**Product:** sealed six-axis industrial robot arm for loading machine tools, assembly and pick and place

**Who needs it, and why**
- Machine shops want one compact arm to handle heavy workpieces amid coolant and swarf.
- Trailing cables and hoses snag on doors and fixtures, so none may run outside the arm between its foot and its forearm.

**Performance**
- Payload 15 kg, with its centre up to 80 mm beyond the tool flange, on the flange's axis
- Reach 947 mm from the base axis to the wrist centre
- At least 250 deg/s on the three main axes and 400 deg/s on the wrist axes
- Base rotation of at least 300 degrees
- Repeatability within 0.05 mm
- Holds its load when power fails; needs no homing afterwards

**Size and surroundings**
- At most 95 kg, for a small workshop hoist
- At most 360 mm across the shoulder and upper arm
- Floor or ceiling mounting
- IP67, with a connection for purge air

**Must fit**
- Tool side: ISO 9409-1-50-4-M6
- Foot: four M12 bolts on a 210 mm square
- Our existing separate cabinet: 220 V, 2.2 kVA, with one size 6B cable plug
- At the forearm: two 6 mm and two 8 mm air lines at 6 bar, and a 12-core, 24 V user connection

**Business**
- 300 arms a year
- Works cost at most US$8,000

**Our shop and suppliers**
- We machine, fabricate, paint and assemble. Regular suppliers cover mouldings, forgings, castings, extrusions, gears, rubber, heat treatment, drives and standard parts.

---

## What 15 kg does at full stretch

The payload weighs 15 × 9.81 = 147 N. With its centre 80 mm off the flange, the static loads are:

| Axis | Payload alone | With the arm's estimated weight | Drive rating |
|---|---|---|---|
| J2, shoulder | 147 × 1.119 m = 165 N m | 347 N m | 392 N m |
| J3, elbow | 147 × 0.639 m = 94 N m | 133 N m | 158 N m |
| J4, forearm roll, wrist bent | 147 × 0.197 m = 29 N m | 30 N m | 51 N m |
| J5, wrist bend | 29 N m | 30 N m | 33 N m |

On a floor or ceiling J1 carries no gravity torque. The same is true of J6 with the load on its axis.

## Reach, forks and drives

1. **Link lengths.** J2 stands 25 mm ahead of J1. The upper arm is 480 mm long. The forearm is 440.5 mm long with a 35 mm offset. At full stretch that gives 25 + 480 + √(440.5² + 35²) = 947 mm.

2. **Forked shoulder and elbow.** A one-sided joint has fewer castings, but the harness would have to pass through its reducer. The largest hollow strain-wave unit considered, size 40, is rated at 268 N m, short of J2's 347. A cycloidal unit carries the load, but its 31 mm input gear leaves no room for the harness in its 34 mm bore. So the reducers sit in the left cheeks and the harness passes through the right ones, inside thin ball bearings. The bearings' outer rings float endwise by 0.5 mm, so the reducers alone locate the links along the joint axes.

3. **Forks that open.** The shoulder's gap is 180 mm and the arm's barrel is 176 mm wide. The J2 reducer reaches 34 mm into the left cheek, so the arm with its reducer on cannot enter a one-piece fork. The right cheeks of both large forks are therefore separate castings, each held by four M8 screws and two dowels.

4. **J2 motor on its axis, J3 motor on a belt.** The 1,200 W J2 motor lies mostly inside the barrel and drives a 121:1 cycloidal reducer directly. The right hub's 126 mm bore passes both motor and harness. J3's hub has only a 68 mm bore, which a coaxial motor would block. Its 600 W motor sits 238 mm down the upper arm, which also brings its 2.1 kg nearer to J2.

5. **J6 motor in the forearm.** A motor in the wrist would save a belt and two mitre gears. In line ahead of J5 it needs at least 95 + 36 + 17 = 148 mm to the flange face. J5 would then carry 147 × 0.228 = 33.5 N m before the motor's own weight, above its 33 N m rating. With both wrist motors in the forearm the distance is 117 mm.

6. **Reducers and speed.** J1 and J4 use hollow strain-wave units, so the harness twists on their axes. J5 and J6 use compact strain-wave units. J2 is the fastest motor: 320 / 6 × 121 = 6,453 rpm, against a limit of 6,500. The ground mitre pair is shimmed to 0.06 mm backlash. At its 15 mm pitch radius and after 50:1 reduction, that is 0.008 mm at a point 100 mm off J6's axis.

7. **J5's torque joint.** Six M5 screws hold an estimated 55 to 82 N m by friction, and the peak is 73. Four 5 mm dowels on a 34.5 mm circle take the peak alone: 73 / (4 × 0.01725) = 1,060 N each, or 54 MPa in shear.

## Housings for 300 arms at US$8,000

8. **Sand-cast A356.** Cut from solid, the upper arm needs a billet of about 675 × 218 × 244 mm, or 97 kg. That cost and cutting time do not suit the price. Die casting suits neither the volume nor hollows that need cores. Sand casting gives 5 to 8 mm main walls from the shoulder to the forearm, and thicker ones in the base. Typical draft is 1.3 degrees and machined faces get 2.5 mm of stock.

9. **Repeated pieces.** One forearm cover serves both sides, turned over. One motor mount serves J5 and J6. This saves a pattern and a set-up.

## Keeping coolant out and lines whole

10. **Seals.** Every joint has a radial shaft seal. X-rings close the undriven sides of J2 and J3, and a second lip seal closes that of J5. J1's lip runs on a hardened sleeve and the X-rings on stainless strip, because cast aluminium would wear.

11. **Harness.** Acetal tubes guide it through J1 and J4. The J4 tube has a 25.5 mm bore. The squares of the nine lines' diameters add to 297.5 mm², which is 46% of 25.5². Clamps or ties hold the bundle on each side of J1 to J4, so no stretch takes the twist of two joints. A hanger holds it below J1, and an anchor in the elbow separates J3 from J4.

12. **Connections.** The size 6B connector has 55 contacts: 27 for motor phases, 2 for brakes, 14 for encoders and 12 for the user. Each air inlet has an orifice, so a parted hose cannot feed the housing freely. Two valves that open at 0.2 bar relieve the base. One alone has to cope with one parted hose, which lets in 410 l/min at most; two hoses parting together could then raise the housing above 0.5 bar. The valves' flow at that pressure isn't shown and must come from their maker.

13. **Power loss.** Every motor has a brake and an absolute encoder. A battery in the base keeps the turn counts.

## Making

- **Castings:** 15 from 14 patterns, aged to T6 outside, machined on their seats and painted. Bosses on thinner walls need their own risers or chills.
- **Plates:** motor mounts are laser-cut S235 with bored registers. Their slots give 2 mm each way for belt tension. Connector plate and side cover are 5 mm 6061.
- **Brackets:** laser-cut and bent S235, zinc-plated.
- **Shafts and tool flange:** turned 42CrMo4. Bearing journals are ground; J3's seal collar is hardened and ground.
- **Other made pieces include:** turned 6061 bearing cartridges, turned acetal guide tubes, die-cut NBR gaskets and laser-cut stainless seal tracks.
- **Bought:** servos, reducers, belts, pulleys, mitre gears, bearings, seals, fittings and connectors.

## Assembly and service

1. Press the J5 dowels into the bare wrist housing, so no press force passes through the reducer.
2. Set the wrist in the forearm's fork. Add the J5 reducer from the right, the nose cartridge, J6 reducer and flange from the front, the cross cartridge from the left, then both wrist motors.
3. Join forearm and elbow through the J4 reducer. Add the J4 motor, J3 reducer and harness anchor.
4. Fit the J2 reducer and motor to the upper arm. Slide in the elbow, add the J3 input and motor, and close the fork.
5. Bolt the J1 reducer under the shoulder, lower both onto the base and bolt from below. Add the J1 motor.
6. Slide the arm into the shoulder and fit the support.
7. Thread and clamp the harness, grease the gears, close the covers, test for leaks and master the axes at their notches.

With the arm propped, the J2 motor comes out with its gear from under the right shoulder cover, once its plugs are pulled, its harness tie is cut and the bundle is moved aside.

## Check against the brief

Hard stops that hold a runaway of J1, J2 or J3 are missed. The model that follows does not have them, and this holds up its release.

- **Payload:** drive torque met statically, by the estimated link weights. J5 has the least reserve, 30 of 33 N m, but 29 is payload: the estimated 1 N m could triple. Bearings and castings are to be tested under load.
- **Reach:** met, 947 mm.
- **Speed:** met by gearing, at 310 to 350 deg/s on the main axes (300 on J1 once its limit drops) and 490 to 815 on the wrist. Loaded cycles are to be tested. On 2.2 kVA, J2 and J3 cannot both lift at 250 deg/s at full stretch, a miss that stays open.
- **Base rotation:** 340 degrees as drawn; the stronger J1 stop must leave at least 300.
- **Repeatability:** to be tested.
- **Holding on power loss:** brakes fitted; holding to be tested.
- **No homing:** met while the battery lasts.
- **Mass:** met, 83.5 kg specified. Link estimates add to about 2 kg more, still under 95.
- **Width:** met, 326 of 360 mm.
- **Floor or ceiling:** met for drive torque. Lubrication upside down is to be tested.
- **IP67:** to be tested. The purge connection is fitted.
- **Flange, foot and user line:** met, with four M6 on 50 mm, M12 holes on 210 mm and 12 contacts.
- **Cabinet plug:** size 6B met; the buyer has to confirm its 55-contact insert.
- **Air lines:** sizes met. The orifices pass at most 260 and 410 l/min, and pressure drops with flow, so the buyer has to state the tools' demand at 6 bar.
- **No lines outside the arm:** met, from the base's rear plate to the forearm's outlets. The user's own lines run outside from there to the tool.
- **220 V, 2.2 kVA:** voltage met, power to be tested. The motors' ratings add to 3.55 kW, so they cannot all run at rating together. Lifting at 250 deg/s at full stretch, J2 and J3 alone take (347 + 133) × 4.36 = 2,090 W before losses and about 2,490 W with them. So the controller must cap the drives' total draw to keep the whole cabinet, with its 24 V and 5 V supplies, within 2.2 kVA, which slows such moves below the speed asked. The buyer has yet to say whether that will do or a larger supply is possible.
- **300 a year:** 15 × 300 = 4,500 castings suit sand moulds. Machining and assembly hours have to be set against the shop's capacity.
- **Cost:** not costed. Sand castings, shared pieces and catalogue drives serve it, but all must be priced against US$8,000 before release.

Weak spots, open where a change or check is called for:

- On a wall, J1 would carry more than J2's 347 N m at full stretch, against its 206 N m rating. Wall mounting needs a reduced load or reach.
- At the highest torque that both motors and reducers allow, the J1, J3 and J4 belts would briefly pass their working tension. J3 would be worst: 6.68 N m / 21.5 mm = 311 N, against 180. The brakes hold through these belts, so a jump or break could drop the load: the drives cap each motor's torque to suit its belt, at 20 N for each mm of width. That is 180 N × 21.5 mm = 3.87 N m for J3, 180 × 25.5 = 4.6 N m for J1, whose coarser belt could bear more, and 120 × 19.1 = 2.3 N m for J4, at the price of slower acceleration. The caps do not cover a brake's grab or a worn belt: brake torque has to be checked against these tensions, and a belt life set, before release.
- At 310 deg/s the J1 reducer runs about 3% over its catalogue speed for a moment. J1's limit must drop to 300 deg/s, or 4,000 rpm at the reducer, still above the 250 asked.
- J1's stop is meant for motor push (2.9 kN at its 135 mm radius, strength not yet worked out) and slow overruns, not a runaway at full speed and reach. The other axes have software limits only. J1 needs a stop and buffer sized and tested for full load, speed and reach, which may cost some of its 340 degrees; J2 and J3 need hard stops to the same measure, since the connector has no contact free for limit switches. For all three, the energy of the moving arm, the buffer's stroke and the load on the castings have to be worked out first.
- Heavy bosses may leave voids. The first castings are X-rayed, starting with the front wall of the upper arm's barrel.

design.py (build123d, millimetres) builds the pieces and their assembly, and ends with product, the parts list, where each made piece names the folder of its shop programs. Its other words: bodies: what moves as one, the first standing still; joins: how the copies of a body hold; joints: a tree, each at 0 in the pose drawn; couples: gears, screws, belts and cables; cables: drawn only; order: each copy with the way it comes from, and how far; show: about six seconds of the product at work; stands: false if it is held, hung or bolted down; mounted: what a wall, door or bench holds; carries: the load of its use; yearly: how many are made in a year; spec: the ratings, loads, sizes and flows of such a product; drives: what moves each axis; tools: tool points with their payload. Part 1 of 5:

FILE: design.py
"""Six-axis industrial robot arm: 15 kg payload, 947 mm reach, sealed, with all drives and cables inside."""
import math
from collections import namedtuple
from functools import cache

from build123d import *


def sin(angle):
    return math.sin(math.radians(angle))


def cos(angle):
    return math.cos(math.radians(angle))


def tan(angle):
    return math.tan(math.radians(angle))


WAYS = {"+X": Vector(1, 0, 0), "-X": Vector(-1, 0, 0), "+Y": Vector(0, 1, 0), "-Y": Vector(0, -1, 0), "+Z": Vector(0, 0, 1), "-Z": Vector(0, 0, -1)}
FLIP = Rot(180, 0, 0)


def place(way, level, centre=(0, 0)):
    """A place across an axis at that level, looking that way. centre holds the other two coordinates."""
    origin = list(centre)
    origin.insert("XYZ".index(way[1]), level)
    return Plane(origin, x_dir=WAYS["+Y" if way[1] == "X" else "+X"], z_dir=WAYS[way]).location


def places(way, level, points):
    return [place(way, level, point) for point in points]


def ring(d, count, start=0, centre=(0, 0)):
    return [(centre[0] + d / 2 * cos(start + 360 * k / count), centre[1] + d / 2 * sin(start + 360 * k / count)) for k in range(count)]


def grid(us, vs, centre=(0, 0)):
    return [(centre[0] + u, centre[1] + v) for u in us for v in vs]


def both(size):
    return -size, size


def sign(way):
    return 1 if way[0] == "+" else -1


class Screws(namedtuple("Screws", "name standard m length grip places")):
    """A set of screws. Each place is the seat of a head; the thread takes hold grip below it."""

    def on(self, frame):
        return self._replace(places=[frame * at for at in self.places])

    def within(self, frame):
        return self.on(frame.inverse())

    @property
    def mouths(self):
        return [at * Pos(0, 0, -self.grip) for at in self.places]

    @property
    def thread(self):
        return round(self.length - self.grip + 1.6 * PITCH[self.m], 1)


def screws(name, standard, m, length, grip, way, seat, points):
    return Screws(name, standard, m, length, grip, places(way, seat, points))


class Belt(namedtuple("Belt", "length pitch width motor_teeth driven_teeth")):
    @property
    def centres(self):
        a, b = (teeth * self.pitch / math.pi for teeth in (self.motor_teeth, self.driven_teeth))
        free = 2 * self.length - math.pi * (a + b)
        return round((free + math.sqrt(free**2 - 8 * (b - a) ** 2)) / 8, 1)

    @property
    def ratio(self):
        return self.driven_teeth / self.motor_teeth

    @property
    def face(self):
        return self.width + 2

    def outside(self, teeth):
        return round(teeth * self.pitch / math.pi - 2 * GT[self.pitch].pitch_line, 2)


Seat = namedtuple("Seat", "way centre mouth steps")  # steps: (diameter, floor) or (diameter, floor, fit)
Tooth = namedtuple("Tooth", "pitch_line groove depth tip back")
Frame = namedtuple("Frame", "side flange spigot circle m shaft reach end_m plate")
Servo = namedtuple("Servo", "watts frame length brake encoder rated peak grams in_grease", defaults=[False])
Hollow = namedtuple("Hollow", "size ratio body flange under top back back_l front front_l shaft bore end cup grams")
Cycloid = namedtuple("Cycloid", "size ratio body flange thick back front face output rings grams")  # rings: the bores of its output face's O-rings
Wave = namedtuple("Wave", "size ratio body flange thick long output cup circle output_circle grams")

# ---- Standards
CAP, BUTTON, SUNK, GRUB = "ISO4762", "ISO7380", "ISO10642", "ISO4026"
PITCH = {3: 0.5, 4: 0.7, 5: 0.8, 6: 1, 8: 1.25}
CLEARANCE = {3: 3.4, 4: 4.5, 5: 5.5, 6: 6.6, 8: 9}
CAP_HEAD = {3: 5.5, 4: 7, 5: 8.5, 6: 10, 8: 13}
SOCKET = {3: 2.5, 4: 3, 5: 4, 6: 5, 8: 6}
KEYS = {10: (3, 1.8, 1.4), 12: (4, 2.5, 1.8), 14: (5, 3, 2.3), 19: (6, 3.5, 2.8)}  # DIN 6885: width, depth in the shaft, in the hub
GT = {3: Tooth(0.38, 1.9, 1.14, 0.35, 1.3), 5: Tooth(0.57, 3.2, 1.93, 0.55, 1.9)}  # the 3GT and 5GT belt profiles
STOCK, DRAFT, LEAD_IN, SEAM = 2.5, 1.3, 0.5, 0.5
GASKET_SHEET, GASKET = 1.2, 1  # free, and squeezed by a sixth
SLIP, TIGHT, SNUG, FLOAT = 0.03, 0.01, 0.02, 0.5  # a pilot's play; the grip of a small and of a large bearing; a floating ring's end play
GLAND, X_RING, X_GLAND = (1.55, 2.8), 3.53, (3, 4.4)  # depth and width for 2 mm cord; the X-rings' cord, and their depth and width
X_LEAD_IN = (1, 20)  # length and angle of the taper that leads an X-ring onto its groove's inner wall
TIE = (4.8, 1.2)

# ---- Axes. Each link is drawn with the upper arm upright and the forearm level: x forward, y to the robot's left.
J2_AHEAD, J2_HEIGHT, UPPER_ARM, ELBOW_OFFSET, FOREARM, FLANGE_FACE = 25, 480, 480, 35, 440.5, 117
PAYLOAD = 15  # kg
LEAN = -25
RANGES = {"J1": (-170, 170), "J2": (-100 - LEAN, 135 - LEAN), "J3": (-120 - 90, 156 - 90), "J4": (-200, 200), "J5": (-135, 135), "J6": (-360, 360)}
SPEEDS = {"J1": 310, "J2": 320, "J3": 350, "J4": 490, "J5": 565, "J6": 815}
J2, J4, J5 = (J2_AHEAD, J2_HEIGHT), (0, ELBOW_OFFSET), (FOREARM, 0)
WORLD = Location()
ARM = Pos(J2_AHEAD, 0, J2_HEIGHT) * Rot(0, LEAN, 0)
ELBOW = ARM * Pos(0, 0, UPPER_ARM)
FORE = ELBOW * Pos(0, 0, ELBOW_OFFSET)
WRIST = FORE * Pos(FOREARM, 0, 0)

# ---- Drives: servos with brake and absolute encoder, belts, reducers
FRAME_80, FRAME_60 = Frame(80, 8, 70, 90, 6, 19, 30, 6, 6), Frame(60, 7, 50, 70, 5, 14, 25, 5, 5)
SHAFT_SHOULDER, PLUG_HIGH, RIM_THICK, PULLEY_RIM, SLOT_PLAY = 4, 12, 1.5, (2, 1), 2  # a pulley's flanges: height, thickness
J1_SERVO = Servo(750, FRAME_80, 130, 26, 20, 2.39, 8.36, 3200)
J2_SERVO = Servo(1200, FRAME_80, 170, 30, 22, 3.82, 11.46, 4400, in_grease=True)
J3_SERVO = Servo(600, FRAME_60, 150, 24, 18, 1.91, 6.68, 2080)
J4_SERVO = J5_SERVO = Servo(400, FRAME_60, 110, 22, 18, 1.27, 4.44, 1740)
J6_SERVO = Servo(200, FRAME_60, 95, 22, 18, 0.637, 2.23, 1260)
J1_BELT, J3_BELT, J4_BELT = Belt(410, 5, 9, 32, 46), Belt(630, 3, 9, 45, 57), Belt(273, 3, 6, 40, 56)
J5_BELT, J6_BELT = Belt(525, 3, 6, 32, 40), Belt(390, 3, 6, 38, 32)
J1_UNIT = Hollow(40, 80, 140, 170, 34, 58, 100, 12, 110, 5, 62, 46, 21.5, 104, 7700)
J4_UNIT = Hollow(25, 50, 85, 110, 24, 40, 60, 10, 74, 4, 42, 29, 14.5, 64, 2100)
J2_UNIT = Cycloid(42, 121, 136, 160, 18, 24, 32, 38, 118, (50, 108), 6300)
J3_UNIT = Cycloid(25, 81, 113, 135, 16, 24, 30, 36, 94, (50, 85), 3800)
J5_UNIT = Wave(20, 50, 70, 90, 4.5, 24, 45, 51, 84, 26, 950)
J6_UNIT = Wave(17, 50, 63, 79, 6, 36, 40, 44, 71, 22, 680)
CARRIER_BORE, GEAR_WALL, MOTOR_RING, J6_PILOT = 34, 6, 72, 60
SMALL_BEARING, J2_BEARING, J3_BEARING, J5_BEARING = (12, 24, 6), (140, 175, 18), (80, 100, 10), (55, 68, 7)
J1_SEAL, J2_SEAL, J3_SEAL = (195, 215, 10), (J2_UNIT.flange, 180, 10), (J3_UNIT.flange, 150, 10)
J4_SEAL, J5_SEAL, J6_SEAL, J3_INPUT_SEAL = (J4_UNIT.flange, 122, 7), (J5_UNIT.body, 85, 7), (J6_UNIT.output, 50, 5), (15, 26, 5)
J2_CHEEK_SEAL, J3_CHEEK_SEAL, J5_CHEEK_SEAL = 177.4, 104.4, (J5_BEARING[0], 63, 4)  # the undriven sides: X-rings AS568-262 and -243, a lip seal
# No seal rubs on a casting: J1's lip runs on a hard sleeve, and the greased X-rings on rings of hard strip that lie flush in the cheeks
J1_SLEEVE, SLEEVE_GRIP, J2_TRACK, J3_TRACK, TRACK_THICK = (190, J1_SEAL[0], 13), 0.08, (176, 192), (101, 118), 1
STUB, STUB_KEY, COLLAR, SPACER_BORE, SPACER_D, DOWEL = 10, 8, 15.6, 12.1, 15, (6, 16)

# ---- Base
BASE_TOP, BASE_D, BASE_TOP_D, BASE_BORE = 204, 246, 234, 216
FOOT, FOOT_THICK, FOOT_R, ANCHOR_D, ANCHOR_SPOT = 262, 20, 34, 14, 32
ANCHORS = grid(both(105), both(105))  # M12 on a 210 square
FOOT_EDGE = 3
FOOT_PINS, FOOT_PIN = grid([75], both(118)), (8, 12)  # blind H7 holes for two ISO 8734 dowels of the mounting face
BOX_BACK, BOX_LOW, BOX_TOP, BOX_HALF, BOX_TOP_HALF, BOX_R, BOX_TILT = -184, 3, 196, 75.5, 72.5, 10, 1.8
BOX_INSIDE, BOX_INSIDE_BACK, DECK_UNDER, DECK = 64, -171, 178, 190
REAR = Plane((BOX_BACK, 0, BOX_LOW), x_dir=(0, -1, 0), z_dir=(-cos(BOX_TILT), 0, sin(BOX_TILT))).location
PLATE_THICK, REAR_WINDOW = 5, (126, 110, 74)  # width, height, middle
REAR_PLATE = REAR * Pos(0, 0, GASKET)
REAR_SCREWS = screws(
    "Connector plate screw", BUTTON, 4, 12, PLATE_THICK + GASKET, "+Z", PLATE_THICK + GASKET, grid(both(69), (14, 72, 130)) + grid(both(50), [187])
)
SOCKET_AT, SOCKET_FLANGE, SOCKET_CUT = (28, 71), (43, 80, 4), (35, 48)  # heavy-duty housing, size 6B
SOCKET_SCREWS = screws("Connector screw", CAP, 4, 8, SOCKET_FLANGE[2], "+Z", PLATE_THICK + SOCKET_FLANGE[2], grid(both(16), both(35), SOCKET_AT))
INLETS_6, INLETS_8 = [(-26, 107), (-53, 91), (-53, 57)], [(-26, 74), (-26, 41)]  # the first is the purge inlet
FITTING_THREAD, FITTING_PITCH, FITTING_IN, FITTING_OUT = {6: 12, 8: 14}, 1, 12, 24
ORIFICE, PURGE_ORIFICE = {6: 2, 8: 2.5}, 0.5  # each inlet limits its flow: on 6 bar, to 260, 410 and 16 l/min at most
SIDE_FACE, SIDE_LOW, SIDE_TOP, SIDE_HALF, SIDE_TOP_HALF, SIDE_R = -124, 7, 150, 54, 50, 8
SIDE = place("-Y", SIDE_FACE)
SIDE_PLATE = SIDE * Pos(0, 0, GASKET)
SIDE_WINDOW, SIDE_LEDGE, SIDE_LEDGE_TOP = (74, 112, 80), -116, 42
SIDE_SCREWS = screws(
    "Side cover screw", SUNK, 4, 12, PLATE_THICK + GASKET, "+Z", PLATE_THICK + GASKET, grid(both(43), [142]) + grid(both(45), [80]) + grid(both(47), [17])
)
SIDE_JACKS, PORTS, PORT_THREAD = [(43, 130), (-47, 30)], grid([19], (44, 78, 112)), (18, 1.5)  # a DIN 908 plug, and two relief valves above it
PLUG_LONG, RELIEF_LONG, RELIEF_BORE = 10, 20, 12  # the valves vent what two inlets' orifices let in: under 0.5 bar if two hoses part
FLOOR_SEAT, FLOOR_THICK, FLOOR_D = 7, 3, 240
FLOOR_SCREWS = screws(
    "Floor screw", BUTTON, 4, 10, FLOOR_THICK + GASKET, "-Z", BOX_LOW,
    [(114 * cos(a), 114 * sin(a)) for a in (-130, -90, -45, 0, 45, 90, 130)] + grid([-150], both(69.5)) + grid([-177.5], both(35))
)
BRACKET_THICK, BRACKET_WIDE, BRACKET_LEG, BRACKET_SHELF, BRACKET_R = 3, 56, 22, 54, 3
BRACKET = Pos(0, SIDE_LEDGE, SIDE_LEDGE_TOP + 5)
BRACKET_SCREWS = screws("Bracket screw", BUTTON, 4, 10, BRACKET_THICK, "-Y", -BRACKET_THICK, grid(both(14), [-16]))
BATTERY, BATTERY_AT, BATTERY_EAR = (34, 36, 56), 31, 2
BATTERY_SCREWS = screws("Battery screw", CAP, 3, 5, BATTERY_EAR, "+Z", BRACKET_THICK + BATTERY_EAR, grid(both(22), [BATTERY_AT]))
DECK_SPOT, EARTH_LUG, EARTH_WASHER = DECK_UNDER + 2, 1, (5.3, 10, 0.6)
EARTH_GRIP = EARTH_LUG + EARTH_WASHER[2]
BASE_EARTH = screws("Base earth screw", CAP, 5, 10, EARTH_GRIP, "-Z", DECK_SPOT - EARTH_GRIP, [(0, -86)])
CLAMP_SPAN, CLAMP_BAR, CLAMP_SPACER = 50, (62, 12, 2), (8, 22)  # the harness is held flat under a bar
SLEEVE_LONG, SLEEVE_WALL, SLEEVE_SQUEEZE = 20, 2, 0.3
CLAMP_SCREWS = screws("Clamp screw", CAP, 4, 30, CLAMP_SPACER[1] + CLAMP_BAR[2], "+Z", CLAMP_SPACER[1] + CLAMP_BAR[2], grid(both(CLAMP_SPAN / 2), [0]))
BASE_CLAMP_AT, HANGER_FOOT, HANGER_ARM, CLINCH = 130, (58, 90, 37), 24, (5.4, 0.9, 7.9, 2)
BASE_CLAMP = place("-Y", CLAMP_SPACER[1] / 2, (0, BASE_CLAMP_AT))
HANGER = Pos(0, CLAMP_SPACER[1] / 2 + BRACKET_THICK, DECK_SPOT - 1 - CLAMP_SPACER[1] - BRACKET_THICK)
HANGER_SCREWS = screws("Hanger screw", CAP, 4, 30, CLAMP_SPACER[1] + BRACKET_THICK, "-Z", 0, grid([76], (12, 30)))
# The shoulder's lug meets the stop's buffer 2 degrees past each end of J1's range; the controller's limits brake the arm before that
STOP_AT, STOP_PAD, STOP_PAD_TOP, STOP_HIGH = (-135, 0), (24, 58), 209, 12
STOP_BUFFER, STOP_COLLAR, STOP_SUNK = (14, 20, 10), 17, 16  # the post stands in a socket of the base
STOP_SCREW = screws("Stop screw", BUTTON, 6, 35, STOP_SUNK + STOP_HIGH, "+Z", STOP_PAD_TOP + STOP_HIGH, [STOP_AT])

# ---- J1
J1_AT = Pos(0, 0, DECK)
J1_SIDE = 169  # the motor stands left of centre, so that the harness passes it
J1_MOTOR = Rot(0, 0, J1_SIDE) * Pos(J1_BELT.centres, 0, DECK - J1_UNIT.end - FRAME_80.reach - SEAM) * Rot(0, 0, -90 - J1_SIDE)
J1_MOUNT_HOLES = [(-20, -50), (28, -50), (54, 12), (-42, 50)]
J1_MOUNT_SCREWS = screws("J1 mount screw", CAP, 6, 20, FRAME_80.plate + 1.6, "-Z", -1.6, J1_MOUNT_HOLES)
J1_CASE_SCREWS = screws("J1 case screw", CAP, 8, 25, 10, "-Z", -10, ring(122, 12, 15))
J1_OUTPUT_SCREWS = screws("J1 output screw", CAP, 6, 35, J1_UNIT.top - J1_UNIT.under, "-Z", J1_UNIT.under, ring(158, 12, 15))
J1_PULLEY_SCREWS = screws("J1 pulley screw", CAP, 4, 20, J1_BELT.face, "-Z", -J1_UNIT.end - J1_BELT.face, ring(54, 6))
TUBE_FLANGE = 4
J1_TUBE_SCREWS = screws("J1 tube screw", BUTTON, 4, 10, TUBE_FLANGE, "+Z", J1_UNIT.top + J1_UNIT.front_l + TUBE_FLANGE, ring(74, 3, 90))
J1_TUBE, J4_TUBE = (44, 39, 84), (28, 25.5, J4_UNIT.front - 0.2)  # outside, bore, flange; the forearm's bore centres the second
BASE_SEAT = Seat(
    "+Z", (0, 0), STOP_PAD_TOP,
    [(BASE_TOP_D + 4, BASE_TOP), (J1_SEAL[1], BASE_TOP - J1_SEAL[2], "H8"), (J1_SEAL[0] + 5, DECK), (J1_UNIT.back, DECK_UNDER - 4, "H7")]
)

# ---- Shoulder. A row is a section: level; from, to; half width; corner radius at each end; crown of each end and of the sides; draft.
SHOULDER_ROWS = [
    (205, -117, 117, 117, 117, 117, 30, 30, 30, 0),
    (235, -116, 110, 118, 90, 84, 28, 28, 26, 0),
    (262, -114, 103, 125, 60, 56, 25, 24, 20, 0.3),
    (312, -109, 93, 144, 30, 28, 17, 11, 11, DRAFT),
    (345, -102, 95, 155, 22, 22, 9, 5, 5, DRAFT),
    (385, -97, 106, 162, 20, 21, 4, 4, 2, DRAFT),
    (420, -93, 120, 163, 20, 21, 3, 3, 1, DRAFT),
    (450, -89, 130, 163, 20, 22, 3, 3, 1, DRAFT),
    (J2_HEIGHT, -84, 134, 163, 22, 22, 3, 3, 1, DRAFT),
]
NECK, SKIRT_BORE, SHOULDER_WALL, SHOULDER_FLOOR = 205, 180, 8, 262
SKIRT = NECK - J1_SLEEVE[2]
FORK, LINK_SEAT = 90, 86  # half the gap of both large forks; the face that their reducers stand on
BARREL = FORK - 2  # half the width of what swings in them; both faces are as cast
SADDLE = [(-140, 296), (-72, 330), (-5, 341), (72, 326), (150, 280)]
LUG, LUG_HALF = [(104, 211), (145, 211), (145, 220), (104, 241)], 9
SUPPORT_FACE, SUPPORT_LOW, LEFT_SEAM, LEFT_LOW, COVER_WALL = -110, 262, 138, 338, 4.5
SHOULDER_WINDOW = (56, 40, (-3, 303))
SUPPORT_WINDOW = [(-FORK + 4, 54, 283, 321), (SUPPORT_FACE - 8, 58, 281, 349)]  # level, width, sill, top: it meets the shoulder's, and rises outward
SUPPORT_SCREWS = screws("Support screw", CAP, 8, 25, 11, "-Y", -FORK - 11, [(-47, 277), (41, 277), (-64, 305), (58, 305)])
SUPPORT_DOWELS = grid(both(42), [305], (-3, 0))
SHOULDER_SPINE = [(-3, 272), (0, 361), J2]
RIGHT_COVER_SCREWS = screws("Shoulder cover screw", CAP, 5, 30, 20, "-Y", SUPPORT_FACE - 20, ring(196, 4, 0, J2)[:3] + [(83, 361), (-85, 361)])
LOW_COVER_SCREWS = screws("Low cover screw", CAP, 5, 16, 4, "-Y", SUPPORT_FACE - 4, [(54, 273), (-64, 273)])
LEFT_COVER_SCREWS = screws("Left cover screw", CAP, 5, 16, 6, "+Y", LEFT_SEAM + 6, ring(194, 4, 0, J2)[:3] + [(82, 366), (-84, 366)])
SKIRT_SEAT = Seat("-Z", (0, 0), SKIRT, [(SKIRT_BORE, NECK + 14), (J1_UNIT.flange + 4, DECK + J1_UNIT.top), (J1_UNIT.front, SHOULDER_FLOOR + 4, "H7")])
SUPPORT_CLAMP = place("-Y", SUPPORT_FACE, (0, 366))
SHOULDER_EARTH = BASE_EARTH._replace(name="Shoulder earth screw", places=[place("-Y", SUPPORT_FACE - EARTH_GRIP, (-58, 405)) * Rot(0, 0, 180)])
MARK, MARK_DEEP = 6, 3  # each axis has two notches of this width, in line at zero (J3 at 90)

# ---- J2
UNIT_AT = place("+Y", LINK_SEAT)
J2_MOTOR_FACE = 48
J2_MOTOR = place("+Y", J2_MOTOR_FACE) * Rot(0, 0, 90)
J2_CASE_SCREWS = screws("J2 case screw", CAP, 6, 30, J2_UNIT.thick, "+Z", J2_UNIT.thick, ring(148, 16, 11.25))
J2_OUTPUT_SCREWS = screws("J2 output screw", CAP, 8, 25, 12, "+Z", J2_UNIT.face + 12, ring(96, 12, 15))
J2_MOTOR_WALL = 12
J2_MOTOR_SCREWS = screws("J2 motor screw", CAP, 6, 20, FRAME_80.flange, "-Z", -FRAME_80.flange, ring(FRAME_80.circle, 4, 45))
J2_GEAR_SCREW = screws("J2 gear screw", CAP, 6, 45, 35, "+Z", FRAME_80.reach + 35, [(0, 0)])
J2_PLUGS = screws("J2 grease plug", GRUB, 8, 8, 0, "+Y", LEFT_SEAM, [J2, (J2_AHEAD, J2_HEIGHT + 65)])  # in on the axis, out beyond the discs
J2_CHEEK_SEAT = Seat(
    "-Y", J2, FORK, [(J2_SEAL[1], FORK + 10.5, "H8"), (J2_UNIT.flange + 6, 112), (J2_UNIT.body + 8, 120), (J2_UNIT.output, LINK_SEAT + J2_UNIT.face, "H7")]
)
J2_CASE_SEAT = Seat(
    "+Y", (0, 0), FORK - 1, [(J2_UNIT.flange + 4, LINK_SEAT), (J2_UNIT.body, J2_MOTOR_FACE + J2_MOTOR_WALL, "H7"), (FRAME_80.spigot, J2_MOTOR_FACE - 7, "H7")]
)
SUPPORT_SEAT = Seat(
    "+Y", J2, -FORK,
    [(J2_TRACK[1] + 0.4, -FORK - TRACK_THICK), (J2_BEARING[1] + SLIP, -FORK - J2_BEARING[2] - FLOAT, "G7"), (J2_BEARING[1] - 8, SUPPORT_FACE - 6)]
)
J2_HUB_BORE, J3_HUB_BORE, J2_TIE = 126, 68, (-76, 64)  # the tie that binds the harness to the motor: level, reach

# ---- Upper arm
ARM_ROWS = [
    (0, -109, 109, BARREL, 2, 2, 2, 2, 1, DRAFT),
    (30, -108, 105, BARREL, 3, 3, 2, 2, 1, DRAFT),
    (60, -107, 91, BARREL, 5, 6, 2, 2, 1, DRAFT),
    (90, -106, 69, BARREL, 7, 8, 2, 2, 1, DRAFT),
    (130, -105, 45, BARREL - 1, 8, 9, 2, 2, 2, DRAFT),
    (150, -104, 41, 105, 12, 11, 2, 2, 14, DRAFT),
    (173, -103, 40, 127, 16, 14, 2, 2, 26, DRAFT),
    (207, -101, 45, 143, 12, 12, 2, 2, 21, DRAFT),
    (260, -98, 53, 150, 6, 6, 2, 2, 4, DRAFT),
]
CHEEK_ROWS = [ARM_ROWS[-1], (UPPER_ARM, -86.5, 86.5, 150, 6, 6, 2, 2, 4, DRAFT)]
ARM_WALL, ARM_SEAM, CHEEK_FLOOR, SPLIT, SPLIT_LOW = 7, 136, 97, -68, 150
CHEEK_TILT, CHEEK_TOP_R, CHEEK_END_R, ARM_COVER_TOP, ARM_COVER_WALL = 5.8, 83, 70, 161, 4
CHEEK = Pos(0, 0, UPPER_ARM) * Rot(0, CHEEK_TILT, 0)  # the covers' own frame: J3 at its origin, the J3 motor below
CHEEK_END = (0, -J3_BELT.centres)
CROTCH, CROTCH_TOP = [(-132, 195), (-80, 284), (-30, 311), (18, 282), (48, 226), (76, 150)], 345
CHANNEL = [(50, 108), (80, 70), (115, 42), (165, 29), (225, 33), (290, 40)]  # level and floor of the groove that the forearm folds into
ARM_COVER_HOLES = [(0, 76), (0, -J3_BELT.centres - 63)] + grid(both(76), [0]) + grid(both(71), [-99]) + grid(both(65.5), [-198])
RIGHT_ARM_SCREWS = screws("Right arm cover screw", CAP, 5, 16, 4, "-Y", -ARM_SEAM - 4, ARM_COVER_HOLES)
LEFT_ARM_SCREWS = screws("Left arm cover screw", CAP, 5, 16, 4, "+Y", ARM_SEAM + 4, ARM_COVER_HOLES)
PAD, PAD_FACE, ARM_PADS = (90, 28), 163, [(0, -124), (0, -184)]
PAD_HOLES = [(8, 11, 30), (5, 10, 15)]  # thread, depth, distance from the middle
CHEEK_SCREWS = screws("Cheek screw", CAP, 8, 40, 27, "-Y", SPLIT - 27, grid(both(41), both(24), CHEEK_END))
CHEEK_DOWELS, CHEEK_WINDOW = grid(both(46), [0], CHEEK_END), (54, 84, (0, -J3_BELT.centres - 12))
CLAMP_PAD = -108
CHEEK_CLAMPS = places("-Y", CLAMP_PAD, grid([0], (-154, -96)))
COUPLING_AT, COUPLING, COUPLING_EAR = place("-Y", CLAMP_PAD, (50, -125)) * Rot(0, 0, 90), (36, 22, 16), 3  # the J3 motor's leads plug in here
COUPLING_SCREWS = screws("Coupling screw", BUTTON, 4, 10, COUPLING_EAR, "+Z", COUPLING_EAR, grid(both(CLAMP_SPAN / 2), [0]))

# ---- J3
J3_WEB, J3_NOSE, J3_FLANGE, J3_BORE = 132, 112, (52, 4.5), 32
J3_CARTRIDGE_END = J3_WEB + J3_FLANGE[1]
PULLEY_LONG = 14
J3_MOTOR = place("+Y", J3_CARTRIDGE_END + PULLEY_LONG - FRAME_60.reach - SEAM, CHEEK_END)
J3_MOUNT_SCREWS = screws("J3 mount screw", CAP, 5, 16, FRAME_60.plate + 1, "+Z", FRAME_60.plate + 1, grid(both(42), both(18)))
J3_CASE_SCREWS = screws("J3 case screw", CAP, 5, 25, J3_UNIT.thick, "+Z", J3_UNIT.thick, ring(123, 16, 11.25))
J3_OUTPUT_SCREWS = screws("J3 output screw", CAP, 6, 20, 10, "+Z", J3_WEB - LINK_SEAT, ring(76, 12, 15))
J3_CARTRIDGE_SCREWS = screws("J3 cartridge screw", BUTTON, 4, 12, J3_FLANGE[1], "+Z", J3_CARTRIDGE_END - J3_NOSE, ring(41, 4, 45))
J3_ACCESS = 8.2  # these screws and their driver pass through holes in the pulley, which is pressed on before the cartridge goes in
J3_INPUT = place("+Y", J3_NOSE)
J3_COLLAR, J3_GEAR_SEAT, J3_GEAR_KEY, J3_PULLEY_KEY, J3_GLAND_AT = J3_INPUT_SEAL[2] + 2, 18, 14, 12, 15
J3_GEAR_SCREW = screws("J3 gear screw", CAP, 4, 12, 4.5, "-Z", -J3_COLLAR - J3_GEAR_SEAT - 4.5, [(0, 0)])
J3_INLET = screws("J3 grease inlet plug", GRUB, 8, 8, 0, "+Y", ARM_SEAM, [(53, 0)])
J3_CHEEK_SEAT = Seat(
    "-Y", (0, UPPER_ARM), FORK,
    [(J3_SEAL[1], FORK + 10.5, "H8"), (J3_UNIT.flange + 5, 110), (J3_UNIT.body + 7, 118), (J3_UNIT.output, LINK_SEAT + J3_UNIT.face, "H7")]
)
J3_INPUT_SEAT = Seat("+Y", (0, UPPER_ARM), ARM_SEAM, [(90, J3_WEB), (J3_BORE, 116, "H7")])
J3_CASE_SEAT = Seat("+Y", (0, 0), FORK - 1, [(J3_UNIT.flange + 2, LINK_SEAT), (J3_UNIT.body, 61, "H7")])
CHEEK_LAND, LAND_RIM = -FORK + 0.5, 15  # the machined face round the X-ring's track; how much wider a land is than its ring's bore
CHEEK_SEAT = Seat(
    "+Y", (0, UPPER_ARM), CHEEK_LAND,
    [(J3_TRACK[1] + 0.4, CHEEK_LAND - TRACK_THICK), (J3_BEARING[1] + SLIP, -FORK - J3_BEARING[2] - FLOAT, "G7"), (J3_BEARING[1] - 7, -110)]
)

# ---- Elbow
ELBOW_ROWS = [
    (5, -98, 114, BARREL, 9, 9, 23, 23, 1, 0),
    (35, -94, 113, BARREL, 9, 22, 21, 29, 1, 0),
    (60, -81, 111, BARREL - 1, 12, 42, 21, 30, 2, 0),
    (80, -62, 108, 83, 28, 60, 23, 30, 10, 0),
    (100, -41, 104.5, 72, 60, 68, 29, 30, 25, 0),
    (118, -32, 102, 67, 67, 67, 30, 30, 30, 0),
]
ELBOW_FRONT, ELBOW_SEAM, ELBOW_WALL, ELBOW_PAD_TOP = 118, -71, 6, 116
ELBOW_COVER_SCREWS = screws("Elbow cover screw", CAP, 4, 16, 8, "-X", ELBOW_SEAM - 8, grid(both(66), [38]) + grid(both(60), [-32]))
ELBOW_OPENING = [(31, -56), (53, -42), (55, 58), (17, 76)]  # its left half; it leaves the cover a land of 5 at least
J3_OUTLET = screws("J3 grease outlet plug", GRUB, 6, 6, 0, "-X", ELBOW_SEAM, [(62.5, 0)])  # from behind the reducer
ANCHOR = Plane((ELBOW_SEAM, -51, 12), x_dir=WAYS["+Z"], z_dir=WAYS["+Y"]).location  # it holds the harness between J3 and J4
ANCHOR_WIDE, ANCHOR_TONGUE, ANCHOR_LEG, ANCHOR_LIP = 32, 40, 21, 12  # the lip turns the tongue's end away from the harness
ANCHOR_TIE, ANCHOR_NOTCH = 27, 6  # the tie's place on the tongue, and the width of the two notches that keep it there
WRAP_SIDE, WRAP_R, WRAP_FROM, WRAP_LONG = 27, 5, 21, 25  # a sleeve round the harness lies on the tongue, and runs on past the lip's bend
WRAP_AT = Pos(0, WRAP_FROM, BRACKET_THICK + WRAP_SIDE / 2)
ANCHOR_SCREWS = screws("Anchor screw", BUTTON, 4, 10, BRACKET_THICK, "-Y", -BRACKET_THICK, grid(both(8), [-15]))

# ---- J4
J4_DECK, J4_DECK_BACK, TONGUE, J4_GUARD = 79, 69, 12, 8  # the guide tube runs on past the pulley's screws by the last
J4_AT = place("+X", J4_DECK)
J4_MOTOR = place("+X", J4_DECK - J4_UNIT.end - FRAME_60.reach - SEAM, (0, ELBOW_OFFSET - J4_BELT.centres))
J4_MOUNT = J4_MOTOR * Rot(0, 0, 90)
J4_MOUNT_ROWS, J4_RIBS = (-4, 20), (-11, 27)  # above the motor's axis
J4_MOUNT_SCREWS = screws("J4 mount screw", CAP, 5, 16, FRAME_60.plate + 1, "-Z", -1, grid(J4_MOUNT_ROWS, both(39)))
J4_CASE_SCREWS = screws("J4 case screw", CAP, 4, 20, J4_DECK - J4_DECK_BACK, "-Z", J4_DECK_BACK - J4_DECK, ring(73, 8, 22.5))
J4_OUTPUT_SCREWS = screws("J4 output screw", CAP, 4, 25, J4_UNIT.top - J4_UNIT.under, "-Z", J4_UNIT.under, ring(100, 12, 15))
J4_PULLEY_SCREWS = screws("J4 pulley screw", BUTTON, 3, 16, J4_BELT.face, "-Z", -J4_UNIT.end - J4_BELT.face, ring(35.5, 6))
J4_TUBE_SCREWS = screws("J4 tube screw", BUTTON, 3, 10, TUBE_FLANGE, "+Z", J4_UNIT.top + J4_UNIT.front_l + TUBE_FLANGE, ring(52, 3, 90))
J4_SEAT = Seat("+X", J4, ELBOW_FRONT, [(J4_SEAL[1], ELBOW_FRONT - 8, "H8"), (J4_UNIT.flange + 3, J4_DECK), (J4_UNIT.back, J4_DECK_BACK - 6, "H7")])

# ---- Forearm
ROOT = J4_DECK + J4_UNIT.top
FORE_ROWS = [
    (ROOT, -67, 67, 67, 67, 67, 30, 30, 30, 0),
    (150, -70, 70, 74, 28, 28, 23, 23, 23, 0),
    (200, -72, 72, 80, 11, 11, 17, 17, 20, 0),
    (270, -70, 70, 85, 7, 7, 11, 11, 18, 0.6),
    (330, -67, 67, 86, 6, 6, 7, 7, 17, DRAFT),
    (390, -62, 62, 84, 6, 6, 4, 4, 17, DRAFT),
    (FOREARM, -56, 56, 80, 6, 6, 3, 3, 17, DRAFT),
]
FORE_WALL, FORE_COVER_WALL, ROOT_WALL, FORE_SEAM, FORE_COVER_BACK, WRIST_FORK, FORE_CROTCH = 5, 3.5, 135, 55, 141, 42, 361
TROUGH_END, TROUGH_R, TROUGH_AXIS, USER_AT, USER_THREAD = 218, 45, -87, (0, -56.5), (16, 1.5)
FORE_COVER_HOLES = grid([286], both(58)) + grid([391], both(52)) + [(FOREARM + 50, 0)]
FORE_ROOT_HOLES, FORE_JACK_HOLES = grid([152], both(47)), grid([187], both(52))
FORE_SCREWS = {
    way: screws(f"{side} forearm cover screw", CAP, 4, 16, 9, way, sign(way) * (FORE_SEAM + 9), FORE_COVER_HOLES)
    for way, side in (("-Y", "Right"), ("+Y", "Left"))
}
ROOT_SCREWS = {
    way: screws(f"{side} root screw", CAP, 4, 12, 4, way, sign(way) * (FORE_SEAM + 4), FORE_ROOT_HOLES) for way, side in (("-Y", "Right"), ("+Y", "Left"))
}
JACK_SCREWS = {
    way: screws(f"{side} sealing screw", BUTTON, 4, 6, 0, way, sign(way) * (FORE_SEAM + 8), FORE_JACK_HOLES) for way, side in (("-Y", "Right"), ("+Y", "Left"))
}
FORE_PAD_AT, FORE_PAD, FORE_PAD_TOP = 191, (26, 56), 73.5
SIDE_PAD_AT, SIDE_PAD, SIDE_PAD_FACE, SIDE_PAD_THREAD = 445, (11, 32), 81, (3, 4.5)
SIDE_PAD_HOLES = grid([SIDE_PAD_AT], both(10))
OUTLETS_6, OUTLETS_8, OUTLET_PAD, OUTLET_TOP = grid((239, 259), [14]), grid((279, 299), [14]), (227, 311, 26), 73
# Each outlet is a tapped port with a sunk push-in connector above and a swivel elbow below
PORT_M, PORT_SEAT, PORT_CEILING, PORT_SCREWED, OUTLET_LONG, OUTLET_WALL = 10, 64, 51, 6, 17, 3
ELBOW_DROP, ELBOW_REACH, ELBOW_SWING = 8.5, {6: 19, 8: 22}, 120
ROOT_SEAT = Seat("-X", (0, 0), ROOT, [(J4_UNIT.front, ROOT_WALL + 4, "H7")])

# ---- J5 and J6
MOUNT_SEAT, J5_SEAT_FACE = 44, -50
J5_MOTOR = place("-Y", -MOUNT_SEAT, (FOREARM - J5_BELT.centres, 0)) * Rot(0, 0, 90)
J6_MOTOR = place("+Y", MOUNT_SEAT, (FOREARM - J6_BELT.centres, 0)) * Rot(0, 0, -90)
J5_MOUNT, J6_MOUNT = J5_MOTOR * Rot(0, 0, -90), J6_MOTOR * Rot(0, 0, -90)
WRIST_MOUNT_SCREWS = screws("Wrist mount screw", CAP, 5, 16, FRAME_60.plate + 1, "+Z", FRAME_60.plate + 1, [(-20, 41), (20, 41), (0, -41)])
J5_AT = place("+Y", J5_SEAT_FACE)
J5_SHOULDER, J5_PULLEY_LONG, J5_KEY, J5_GLAND_AT = 9.5, 10, 7, 4
J5_CASE_SCREWS = screws("J5 case screw", CAP, 3, 12, J5_UNIT.thick, "-Z", -J5_UNIT.thick, ring(J5_UNIT.circle, 12, 15))
J5_OUTPUT_SCREWS = screws("J5 output screw", SUNK, 5, 12, 7, "+Z", J5_UNIT.long + 7, ring(J5_UNIT.output_circle, 6, 30))
# Four dowels between these screws bear J5's peak torque without the face's friction. They are pressed into the bare wrist housing,
# down to an anvil in its left bore, and slide into F7 holes in the reducer's hub
J5_DOWEL, J5_DOWEL_HOLE, J5_DOWEL_CIRCLE = (5, 14), 7.5, 34.5
J5_DOWELS = [at for start in both(60) for at in places("+Z", J5_UNIT.long, ring(J5_DOWEL_CIRCLE, 2, start))]
J5_CASE_SEAT = Seat("-Y", J5, -FORE_SEAM, [(J5_UNIT.flange + 1, J5_SEAT_FACE), (J5_UNIT.body, -WRIST_FORK + 4, "H7")])
J5_BEARING_AT = FORE_SEAM - J5_BEARING[2]
J5_BEARING_SEAT = Seat(
    "+Y", J5, FORE_SEAM,
    [
        (J5_BEARING[1] + SLIP, J5_BEARING_AT - FLOAT, "G7"), (J5_CHEEK_SEAL[1], J5_BEARING_AT - FLOAT - J5_CHEEK_SEAL[2], "H8"),
        (J5_CHEEK_SEAL[0] + 3, WRIST_FORK - 4)
    ]
)
# The mitre gears are a ground spiral pair. A shim behind each is chosen to give 0.06 of backlash: 0.3 arcmin at the flange
MITRE_MODULE, MITRE_TEETH, MITRE_SPIRAL, MITRE_FACE, MITRE_ADDENDUM, MITRE_BACKLASH = 1.5, 20, 35, 6, 1.3, 0.06
MITRE_FRONT, MITRE_COLLAR, MITRE_HUB, MITRE_SHIM, MITRE_STUB = 10, 20, 18, (STUB, 16, 0.2), 12.5  # levels from the cones' apex
MITRE_SEAT, MITRE_PILOT, MITRE_FLANGE, MITRE_GLAND_AT = 22, 40, (59, 2), 36.5
MITRE_LEAD = 165  # the second gear turns as its spiral teeth slide into mesh: mm a turn
MITRE_END = J5_BEARING_AT + J5_BEARING[2] + MITRE_FLANGE[1]
NOSE_AXIS, CROSS_AXIS = place("+X", 0), place("+Y", 0)

# ---- Wrist and flange
WRIST_R, WRIST_HALF, NOSE_D, NOSE = 52.5, 40.5, 80, 64
MITRE_SCREWS = screws("Mitre screw", CAP, 3, 25, MITRE_END - WRIST_HALF, "+Z", MITRE_END, ring(47, 6, 30))
WRIST_RIGHT_SEAT = Seat(
    "-Y", (0, 0), -WRIST_HALF, [(J5_SEAL[1], -WRIST_HALF + J5_SEAL[2], "H8"), (J5_UNIT.body + 3, -27.5), (J5_UNIT.output, J5_SEAT_FACE + J5_UNIT.long, "H7")]
)
WRIST_LEFT_SEAT = Seat("+Y", (0, 0), WRIST_HALF, [(MITRE_PILOT, J5_SEAT_FACE + J5_UNIT.long + J5_OUTPUT_SCREWS.grip, "H7")])
WRIST_PLUGS = screws("Wrist grease plug", GRUB, 6, 6, 0, "-X", 1 - WRIST_R, [(2, 0), (20, 0)])  # inlet and outlet of the mitre gears' room
NOSE_SEAT = Seat("+X", (0, 0), NOSE, [(J6_PILOT, WRIST_HALF, "H7"), (MITRE_PILOT, MITRE_SEAT - 1, "H7"), (MITRE_PILOT - 3, 6)])
NOSE_WALL = 4  # round the J6 pilot bore: it parts the reducer from the mitre gears' room
J6_AT = place("+X", NOSE)
J6_CASE_SCREWS = screws("J6 case screw", CAP, 4, 14, J6_UNIT.thick, "+Z", J6_UNIT.thick, ring(J6_UNIT.circle, 8, 22.5))
J6_GEAR_SCREW = screws("J6 wave generator screw", BUTTON, 4, 10, 3, "+Z", MITRE_END + MITRE_STUB + 2.5 - NOSE, [(0, 0)])
FLANGE_AT = place("+X", NOSE + J6_UNIT.long)
FLANGE_LONG = FLANGE_FACE - NOSE - J6_UNIT.long
FLANGE_D, FLANGE_RECESS, FLANGE_CIRCLE, FLANGE_PIN, FLANGE_SPIGOT = 63, (31.5, 6), 50, (6, 6), (10, 3)  # ISO 9409-1-50-4-M6
FLANGE_SCREWS = screws("Flange screw", CAP, 5, 12, 6, "+Z", 6, ring(J6_UNIT.output_circle, 6))  # their seats lie inside the centring bore

# ---- The belt drives: each motor stands on a mount that slides to tension its belt
Drive = namedtuple("Drive", "axis link frame servo belt motor mount bolts")
DRIVES = J1_DRIVE, J3_DRIVE, J4_DRIVE, J5_DRIVE, J6_DRIVE = (
    Drive("J1", "base", WORLD, J1_SERVO, J1_BELT, J1_MOTOR, J1_MOTOR, J1_MOUNT_SCREWS),
    Drive("J3", "upper arm", ARM * CHEEK, J3_SERVO, J3_BELT, J3_MOTOR, J3_MOTOR, J3_MOUNT_SCREWS),
    Drive("J4", "elbow", ELBOW, J4_SERVO, J4_BELT, J4_MOTOR, J4_MOUNT, J4_MOUNT_SCREWS),
    Drive("J5", "forearm", FORE, J5_SERVO, J5_BELT, J5_MOTOR, J5_MOUNT, WRIST_MOUNT_SCREWS._replace(name="J5 mount screw")),
    Drive("J6", "forearm", FORE, J6_SERVO, J6_BELT, J6_MOTOR, J6_MOUNT, WRIST_MOUNT_SCREWS._replace(name="J6 mount screw")),
)
END_WASHERS = {4: 15, 5: 20, 6: 26}  # by their screws


def motor_screws(drive):
    frame = drive.servo.frame
    return screws(f"{drive.axis} motor screw", CAP, frame.m, frame.flange + frame.plate, frame.flange, "-Z", -frame.flange, ring(frame.circle, 4, 45))


def end_screw(drive):
    frame = drive.servo.frame
    return screws(f"{drive.axis} end screw", BUTTON, frame.end_m, 12, RIM_THICK + SEAM, "+Z", frame.reach + SEAM + RIM_THICK, [(0, 0)])


def stub_screw(axis, pulley_top):
    return screws(f"{axis} pulley screw", BUTTON, 4, 10, RIM_THICK + SEAM, "+Z", pulley_top + RIM_THICK, [(0, 0)])


J3_SHAFT_END = J3_CARTRIDGE_END - J3_NOSE
J3_STUB_SCREW, J6_STUB_SCREW = stub_screw("J3", J3_SHAFT_END + PULLEY_LONG), stub_screw("J6", MITRE_END + MITRE_STUB)
J5_STUB_SCREW = stub_screw("J5", J5_SHOULDER + J5_PULLEY_LONG)
MITRE_GEAR_SCREW = screws("Mitre gear screw", BUTTON, 4, 10, RIM_THICK + SEAM, "-Z", MITRE_FRONT - RIM_THICK, [(0, 0)])


# ================================================================ Plain shapes


def flat(axis, level):
    """The plane across an axis on which a sketch reads as the other two coordinates."""
    return {"X": Plane.YZ.offset(level), "Y": Plane.XZ.offset(-level), "Z": Plane.XY.offset(level)}[axis]


def prism(axis, outline, a, b):
    return Solid.extrude(flat(axis, a) * outline.face(), WAYS["+" + axis] * (b - a))


def rod(axis, d, a, b, centre=(0, 0)):
    return Solid.make_cylinder(d / 2, abs(b - a), Plane(place("+" + axis, min(a, b), centre)))


def post(axis, d, root, tip, centre=(0, 0), draft=2):
    """A boss of diameter d at its tip that widens toward its root."""
    long = abs(tip - root)
    return Solid.make_cone(d / 2 + long * tan(draft), d / 2, long, Plane(place(("+" if tip > root else "-") + axis, root, centre)))


def block(x=both(900), y=both(900), z=both(900), r=0):
    (x0, x1), (y0, y1), (z0, z1) = sorted(x), sorted(y), sorted(z)
    box = Solid.make_box(x1 - x0, y1 - y0, z1 - z0, Plane((x0, y0, z0)))
    return box.fillet(r, box.edges()) if r else box


def spun(points):
    """A solid of revolution about z from (radius, z) corners."""
    return Solid.revolve(Face(Wire.make_polygon([(r, 0, z) for r, z in points])), 360, Axis.Z)


def chamfered(points):
    """Corners (r, z), with each (r, z, c) cut back by c both ways."""
    out = []
    for before, point, after in zip(points[-1:] + points, points, points[1:] + points[:1]):
        for other in (before, after) if len(point) > 2 else ():
            share = point[2] / math.dist(point[:2], other[:2])
            out.append(tuple(round(p + (o - p) * share, 4) for p, o in zip(point[:2], other[:2])))
        out += [point] if len(point) == 2 else []
    return out


def rounded(width, height, r, centre=(0, 0)):
    with BuildSketch() as outline:
        with Locations(centre):
            RectangleRounded(width, height, r)
    return outline.sketch


def oval(width, height, centre=(0, 0)):
    with BuildSketch() as outline:
        with Locations(centre):
            Ellipse(width / 2, height / 2)
    return outline.sketch


def polygon(points, r=0, above=-900):
    """A polygon whose corners, those above a height, are rounded."""
    with BuildSketch() as outline:
        Polygon(*points, align=None)
        if r:
            fillet([v for v in outline.vertices() if v.Y > above], r)
    return outline.sketch


def hull(r0, r1, length):
    """Two circles and their tangents: r0 at the origin, r1 at length along -y."""
    lean = math.degrees(math.asin((r0 - r1) / length))
    with BuildSketch() as outline:
        with BuildLine():
            top = ThreePointArc((r0 * cos(lean), -r0 * sin(lean)), (0, r0), (-r0 * cos(lean), -r0 * sin(lean)))
            end = ThreePointArc((-r1 * cos(lean), -length - r1 * sin(lean)), (0, -length - r1), (r1 * cos(lean), -length - r1 * sin(lean)))
            Line(top @ 1, end @ 0)
            Line(end @ 1, top @ 0)
        make_face()
    return outline.sketch


# ================================================================ Flowing shapes


def quarter(deep, half, r, a, b, lean):
    """Three tangent arcs from (deep, 0) to (0, half): an end crowned by a degrees, a corner of radius r, a side crowned by b."""
    p, q, s, t = cos(lean) - cos(a), sin(b), sin(a) - sin(lean), 1 - cos(b)
    u, v = deep - r * (cos(a) - sin(b)), half - r * (cos(b) - sin(a))
    radii = (u * t - v * q) / (p * t - q * s), r, (p * v - s * u) / (p * t - q * s)
    x, y, arcs = deep, 0, []
    for radius, start, end in zip(radii, (lean, a, 90 - b), (a, 90 - b, 90)):
        arcs.append([(x + radius * (cos(w) - cos(start)), y + radius * (sin(w) - sin(start))) for w in (start, (start + end) / 2, end)])
        x, y = arcs[-1][-1]
    return arcs


def section(row, along, quarters=((1, 1), (-1, 1), (-1, -1), (1, -1))):
    level, u0, u1, half, r0, r1, a0, a1, b, lean = row
    edges = []
    for su, sy in quarters:
        for arc in quarter((u1 - u0) / 2, half, r1 if su > 0 else r0, a1 if su > 0 else a0, b, lean)[:: su * sy]:
            points = [((u0 + u1) / 2 + su * u, sy * y) for u, y in arc[:: su * sy]]
            edges.append(Edge.make_three_point_arc(*[(u, y, level) if along == "Z" else (level, y, u) for u, y in points]))
    return Wire(edges if len(quarters) == 4 else [*edges, Edge.make_line(edges[-1] @ 1, edges[0] @ 0)])

def eased(rows, count, start, end):
    """Rows at even steps, on curves that pass through the given ones, never overshoot them, and run level into a barrel at their start or end."""
    steps = [b[0] - a[0] for a, b in zip(rows, rows[1:])]
    rates = [[(v - u) / h for u, v in zip(a, b)] for a, b, h in zip(rows, rows[1:], steps)]
    slopes = [
        [rate * (not start) for rate in rates[0]],
        *([2 * p * q / (p + q) if p * q > 0 else 0 for p, q in zip(a, b)] for a, b in zip(rates, rates[1:])),
        [rate * (not end) for rate in rates[-1]]
    ]
    out = []
    for i in range(count):
        level = rows[0][0] + sum(steps) * i / (count - 1)
        k = max(j for j in range(len(steps)) if rows[j][0] <= level)
        t, h = (level - rows[k][0]) / steps[k], steps[k]
        out.append(
            [
                (1 + 2 * t) * (1 - t) ** 2 * a + t * (1 - t) ** 2 * h * p + t * t * (3 - 2 * t) * b + t * t * (t - 1) * h * q
                for a, b, p, q in zip(rows[k], rows[k + 1], slopes[k], slopes[k + 1])
            ]
        )
    return out


def barrel(row, along, way):
    """Closes an end: half of its section, swung about the joint's axis."""
    middle = (row[1] + row[2]) / 2
    axis = Axis((middle, 0, row[0]), (0, -way, 0)) if along == "Z" else Axis((row[0], 0, middle), (0, way, 0))
    return Solid.revolve(Face(section(row, along, ((1, -1), (1, 1)))), 180, axis)


def body(rows, along, count=2, wall=0, start=False, end=False):
    """A smooth solid through rows, closed by barrels at its start or end. With a wall: the room inside it."""
    rows = [
        (level, u0 + wall, u1 - wall, half - wall, max(r0 - wall, 3 if wall else 0), max(r1 - wall, 3 if wall else 0), *rest)
        for level, u0, u1, half, r0, r1, *rest in rows
    ]
    solid = Solid.make_loft([section(row, along) for row in eased(rows, count, start, end)])
    ends = [barrel(row, along, way) for row, way, closed in ((rows[0], -1, start), (rows[-1], 1, end)) if closed]
    return solid.fuse(*ends) if ends else solid


def fork_gap(floors, right, left, spring, fullness, wall=0):
    """The room between two cheeks: U-shaped sections along x. spring(floor) is where the straight sides begin."""
    wires, middle, top, crest = [], (right + left) / 2, 640, max(floors, key=lambda point: point[1])
    for x, floor in floors:
        x -= math.copysign(wall * min(0.7, (crest[1] - floor) / 70), x - crest[0])
        a, b, high, low = right - wall, left + wall, spring(floor), floor - wall * 1.2
        wires.append(Wire([
            Edge.make_line((x, a, top), (x, a, high)),
            Edge.make_bezier((x, a, high), (x, a, low), (x, middle, low), weights=[1, fullness, 1]),
            Edge.make_bezier((x, middle, low), (x, b, low), (x, b, high), weights=[1, fullness, 1]),
            Edge.make_line((x, b, high), (x, b, top)),
            Edge.make_line((x, b, top), (x, a, top)),
        ]))
    return Solid.make_loft(wires)


def beyond_seam(axis, seam, start):
    """What a cover or cheek takes the place of: all beyond a seam at y, from a level on along an axis. It leaves stock, and draft on the step."""
    s, y = math.copysign(1, seam), seam + math.copysign(STOCK, seam)
    corners = [(start + STOCK + 50 * tan(DRAFT), y), (start + STOCK, y + s * 50), (start + STOCK, s * 300), (800, s * 300), (800, y)]
    return prism("Z", polygon(corners), -300, 300) if axis == "X" else prism("X", polygon([corner[::-1] for corner in corners]), -300, 300)


def roof(top):
    """All above a pad's stock, which falls away from the parting plane."""
    return prism("X", polygon([(0, top + STOCK + 0.8), (-100, top + STOCK - 1.5), (-100, top + 60), (100, top + 60), (100, top + STOCK - 1.5)]), -900, 900)


# ================================================================ Machined features: each cuts the piece being built, and is noted for its program

Cut = namedtuple("Cut", "kind at sizes")
CUTS = []


def remove(kind, spots, solid, **sizes):
    CUTS.extend(Cut(kind, at, sizes) for at in spots)
    add([solid.moved(at) for at in spots], mode=Mode.SUBTRACT)


def cuts_of(make, *sizes):
    """A piece, and the features that are cut in it."""
    CUTS.clear()
    return make(*sizes), list(CUTS)


def cast(outside, hollow):
    """The raw casting of a piece."""
    add(outside)
    add(hollow, mode=Mode.SUBTRACT)


def turn(points):
    """The turned body of a piece, from its (radius, z) corners."""
    CUTS.append(Cut("turn", WORLD, dict(profile=chamfered(points))))
    add(spun(chamfered(points)))


def skim(way, level, outline=None, high=STOCK + 4, frame=WORLD):
    """Faces the piece at a level: all over, or inside an outline whose walls stay."""
    at = frame * place(way, level)
    area = (place(way, level).inverse() * flat(way[1], level).location) * outline.face() if outline else Face.make_rect(1800, 1800)
    remove("face", [at], Solid.extrude(area, (0, 0, high)), area=area if outline else None, high=high)


def depths(seat):
    return [(d, (seat.mouth - floor) * sign(seat.way), bool(fit)) for d, floor, *fit in seat.steps]


def bore(seat):
    """A stepped bore; each step that is a fit has a lead-in."""
    points, top = [(0, STOCK + 3)], 0
    for k, (d, deep, fit) in enumerate(depths(seat)):
        lead = LEAD_IN * fit
        points += [(d / 2 + lead, STOCK + 3)] * (k == 0) + [(d / 2 + lead, -top), (d / 2, -top - lead)][: (k > 0) + 2 * fit] + [(d / 2, -deep)]
        top = deep
    remove("bore", [place(seat.way, seat.mouth, seat.centre)], spun([*points, (0, -top)]), steps=depths(seat))


def cored(seat, out=40):
    """The core of a stepped bore: it leaves stock on every wall and floor, and runs out past the mouth."""
    points, top = [(0, out)], -out
    for d, deep, _ in depths(seat):
        points += [(d / 2 - STOCK, -top), (d / 2 - STOCK, STOCK - deep)]
        top = deep - STOCK
    return spun([*points, (0, -top)]).moved(place(seat.way, seat.mouth, seat.centre))


def spigot(way, top, floor, d, outer, fit=True):
    """Leaves a round spigot standing on a faced ring."""
    deep, lead = abs(top - floor), LEAD_IN * fit
    edge = [(d / 2 - lead, 8), (d / 2 - lead, 0), (d / 2, -lead)] if fit else [(d / 2, 8)]
    remove("spigot", [place(way, top)], spun([*edge, (d / 2, -deep), (outer / 2, -deep), (outer / 2, 8)]), d=d, deep=deep, outer=outer, fit=fit)


def face_gland(way, top, floor, d):
    """The groove of an X-ring, outward from its bore. Its inner wall, which centres the ring, has a lead-in."""
    deep, outer, (long, angle) = abs(top - floor), d + 2 * X_GLAND[1], X_LEAD_IN
    mouth = d / 2 - long * tan(angle)
    groove = spun([(mouth, 1), (mouth, 0), (d / 2, -long), (d / 2, -deep), (outer / 2, -deep), (outer / 2, 1)])
    remove("face gland", [place(way, top)], groove, d=d, outer=outer, deep=deep)


def o_ring_groove(r, z):
    deep, wide = GLAND
    return [(r, z - wide / 2), (r - deep, z - wide / 2), (r - deep, z + wide / 2), (r, z + wide / 2)]


def gland(r, z):
    """The groove of an O-ring, turned in a pilot of radius r."""
    remove("gland", [WORLD], spun(o_ring_groove(r, z)), r=r, z=z)


def point(d, deep):
    return [(d / 2, -deep), (0, -deep - d / 2 * tan(20))]


def drill(spots, d, deep, above=0):
    remove("drill", spots, spun([(0, above), (d / 2, above), *point(d, deep)]), d=d, deep=deep, above=above)


def ream(spots, d, deep):
    remove("ream", spots, spun([(0, 0), (d / 2, 0), (d / 2, -deep), (d / 2 - 0.1, -deep), *point(d - 0.2, deep + 0.6)]), d=d, deep=deep)


def tap(spots, m, deep, pitch=None, above=0):
    pitch = pitch or PITCH[m]
    core, drilled = round(m - pitch + 0.01, 1), round(deep + 1.6 * pitch + 0.1, 1)
    remove(
        "tap", spots, spun([(0, above), (m / 2, above), (m / 2, -deep), (core / 2, -deep), *point(core, drilled)]),
        m=m, pitch=pitch, deep=deep, core=core, drilled=drilled, above=above
    )


def thread(bolts, through=0):
    """Tapped holes for a set of screws: blind, or through a wall of that thickness."""
    tap(bolts.mouths, bolts.m, through + 2.2 * PITCH[bolts.m] if through else bolts.thread)


def clear(bolts, from_behind=False, grip=None):
    """Clearance holes for a set of screws."""
    grip = grip or bolts.grip
    drill([at * Pos(0, 0, -grip) * FLIP for at in bolts.places] if from_behind else bolts.places, CLEARANCE[bolts.m], grip + 0.5)
    if bolts.standard == SUNK:
        head = round(2.24 * bolts.m + 0.05, 1)
        remove("sink", bolts.places, spun([(0, 0), (head / 2, 0), (0, -head / 2)]), d=head)


def spot(spots, d, high):
    """Flat seats for screw heads, sunk from high above them."""
    remove("spot", spots, rod("Z", d, 0, high), d=d, high=high)


def notch(spots, d, high, long=14):
    """Round-ended recesses that open along each place's x."""
    remove("notch", spots, rod("Z", d, 0, high).fuse(block((0, long), both(d / 2), (0, high)), rod("Z", d, 0, high, (long, 0))), d=d, high=high, long=long)


def zero_mark(way, face, at, out, long=6):
    """A notch in the edge of a joint's face, which looks that way; it opens toward out."""
    floor = place(way, face - sign(way) * MARK_DEEP, at).position
    notch([Plane(floor, x_dir=WAYS[out], z_dir=WAYS[way]).location], MARK, MARK_DEEP + 3, long)


def outward(spots, spine):
    """The same places, each turned so that its x points away from a line of (x, z) points."""
    line, turned = Wire.make_polygon([(x, 0, z) for x, z in spine], close=False), []
    for at in spots:
        here = Vector(at.position.X, 0, at.position.Z)
        turned.append(Plane(at.position, x_dir=here - line.closest_points(here)[0], z_dir=Plane(at).z_dir).location)
    return turned


def keyseat(shaft, start, long):
    width, deep, _ = KEYS[shaft]
    remove("keyseat", [place("+X", shaft / 2 - deep, (0, start + long / 2)) * Rot(0, 0, 90)], key_shape(width, long, deep + 1), d=width, long=long, high=deep)


def key_shape(width, long, high):
    with BuildSketch() as outline:
        SlotOverall(long, width)
    return prism("Z", outline.sketch, 0, high)


def points_of(bolts, axis):
    return [tuple(v for k, v in enumerate(at.position) if k != "XYZ".index(axis)) for at in bolts.places]


# ================================================================ Base


def box_outline(low=0):
    return polygon([(-BOX_HALF, low), (BOX_HALF, low), (BOX_TOP_HALF, BOX_TOP - BOX_LOW), (-BOX_TOP_HALF, BOX_TOP - BOX_LOW)], BOX_R, above=50)


def floor_outline(grow=0, back=BOX_BACK):
    with BuildSketch() as outline:
        Circle(FLOOR_D / 2 + grow)
        Polygon((back, -BOX_HALF - grow), (0, -BOX_HALF - grow), (0, BOX_HALF + grow), (back, BOX_HALF + grow), align=None)
        fillet([v for v in outline.vertices() if v.X > back + 1], 14 - grow)
    return outline.sketch
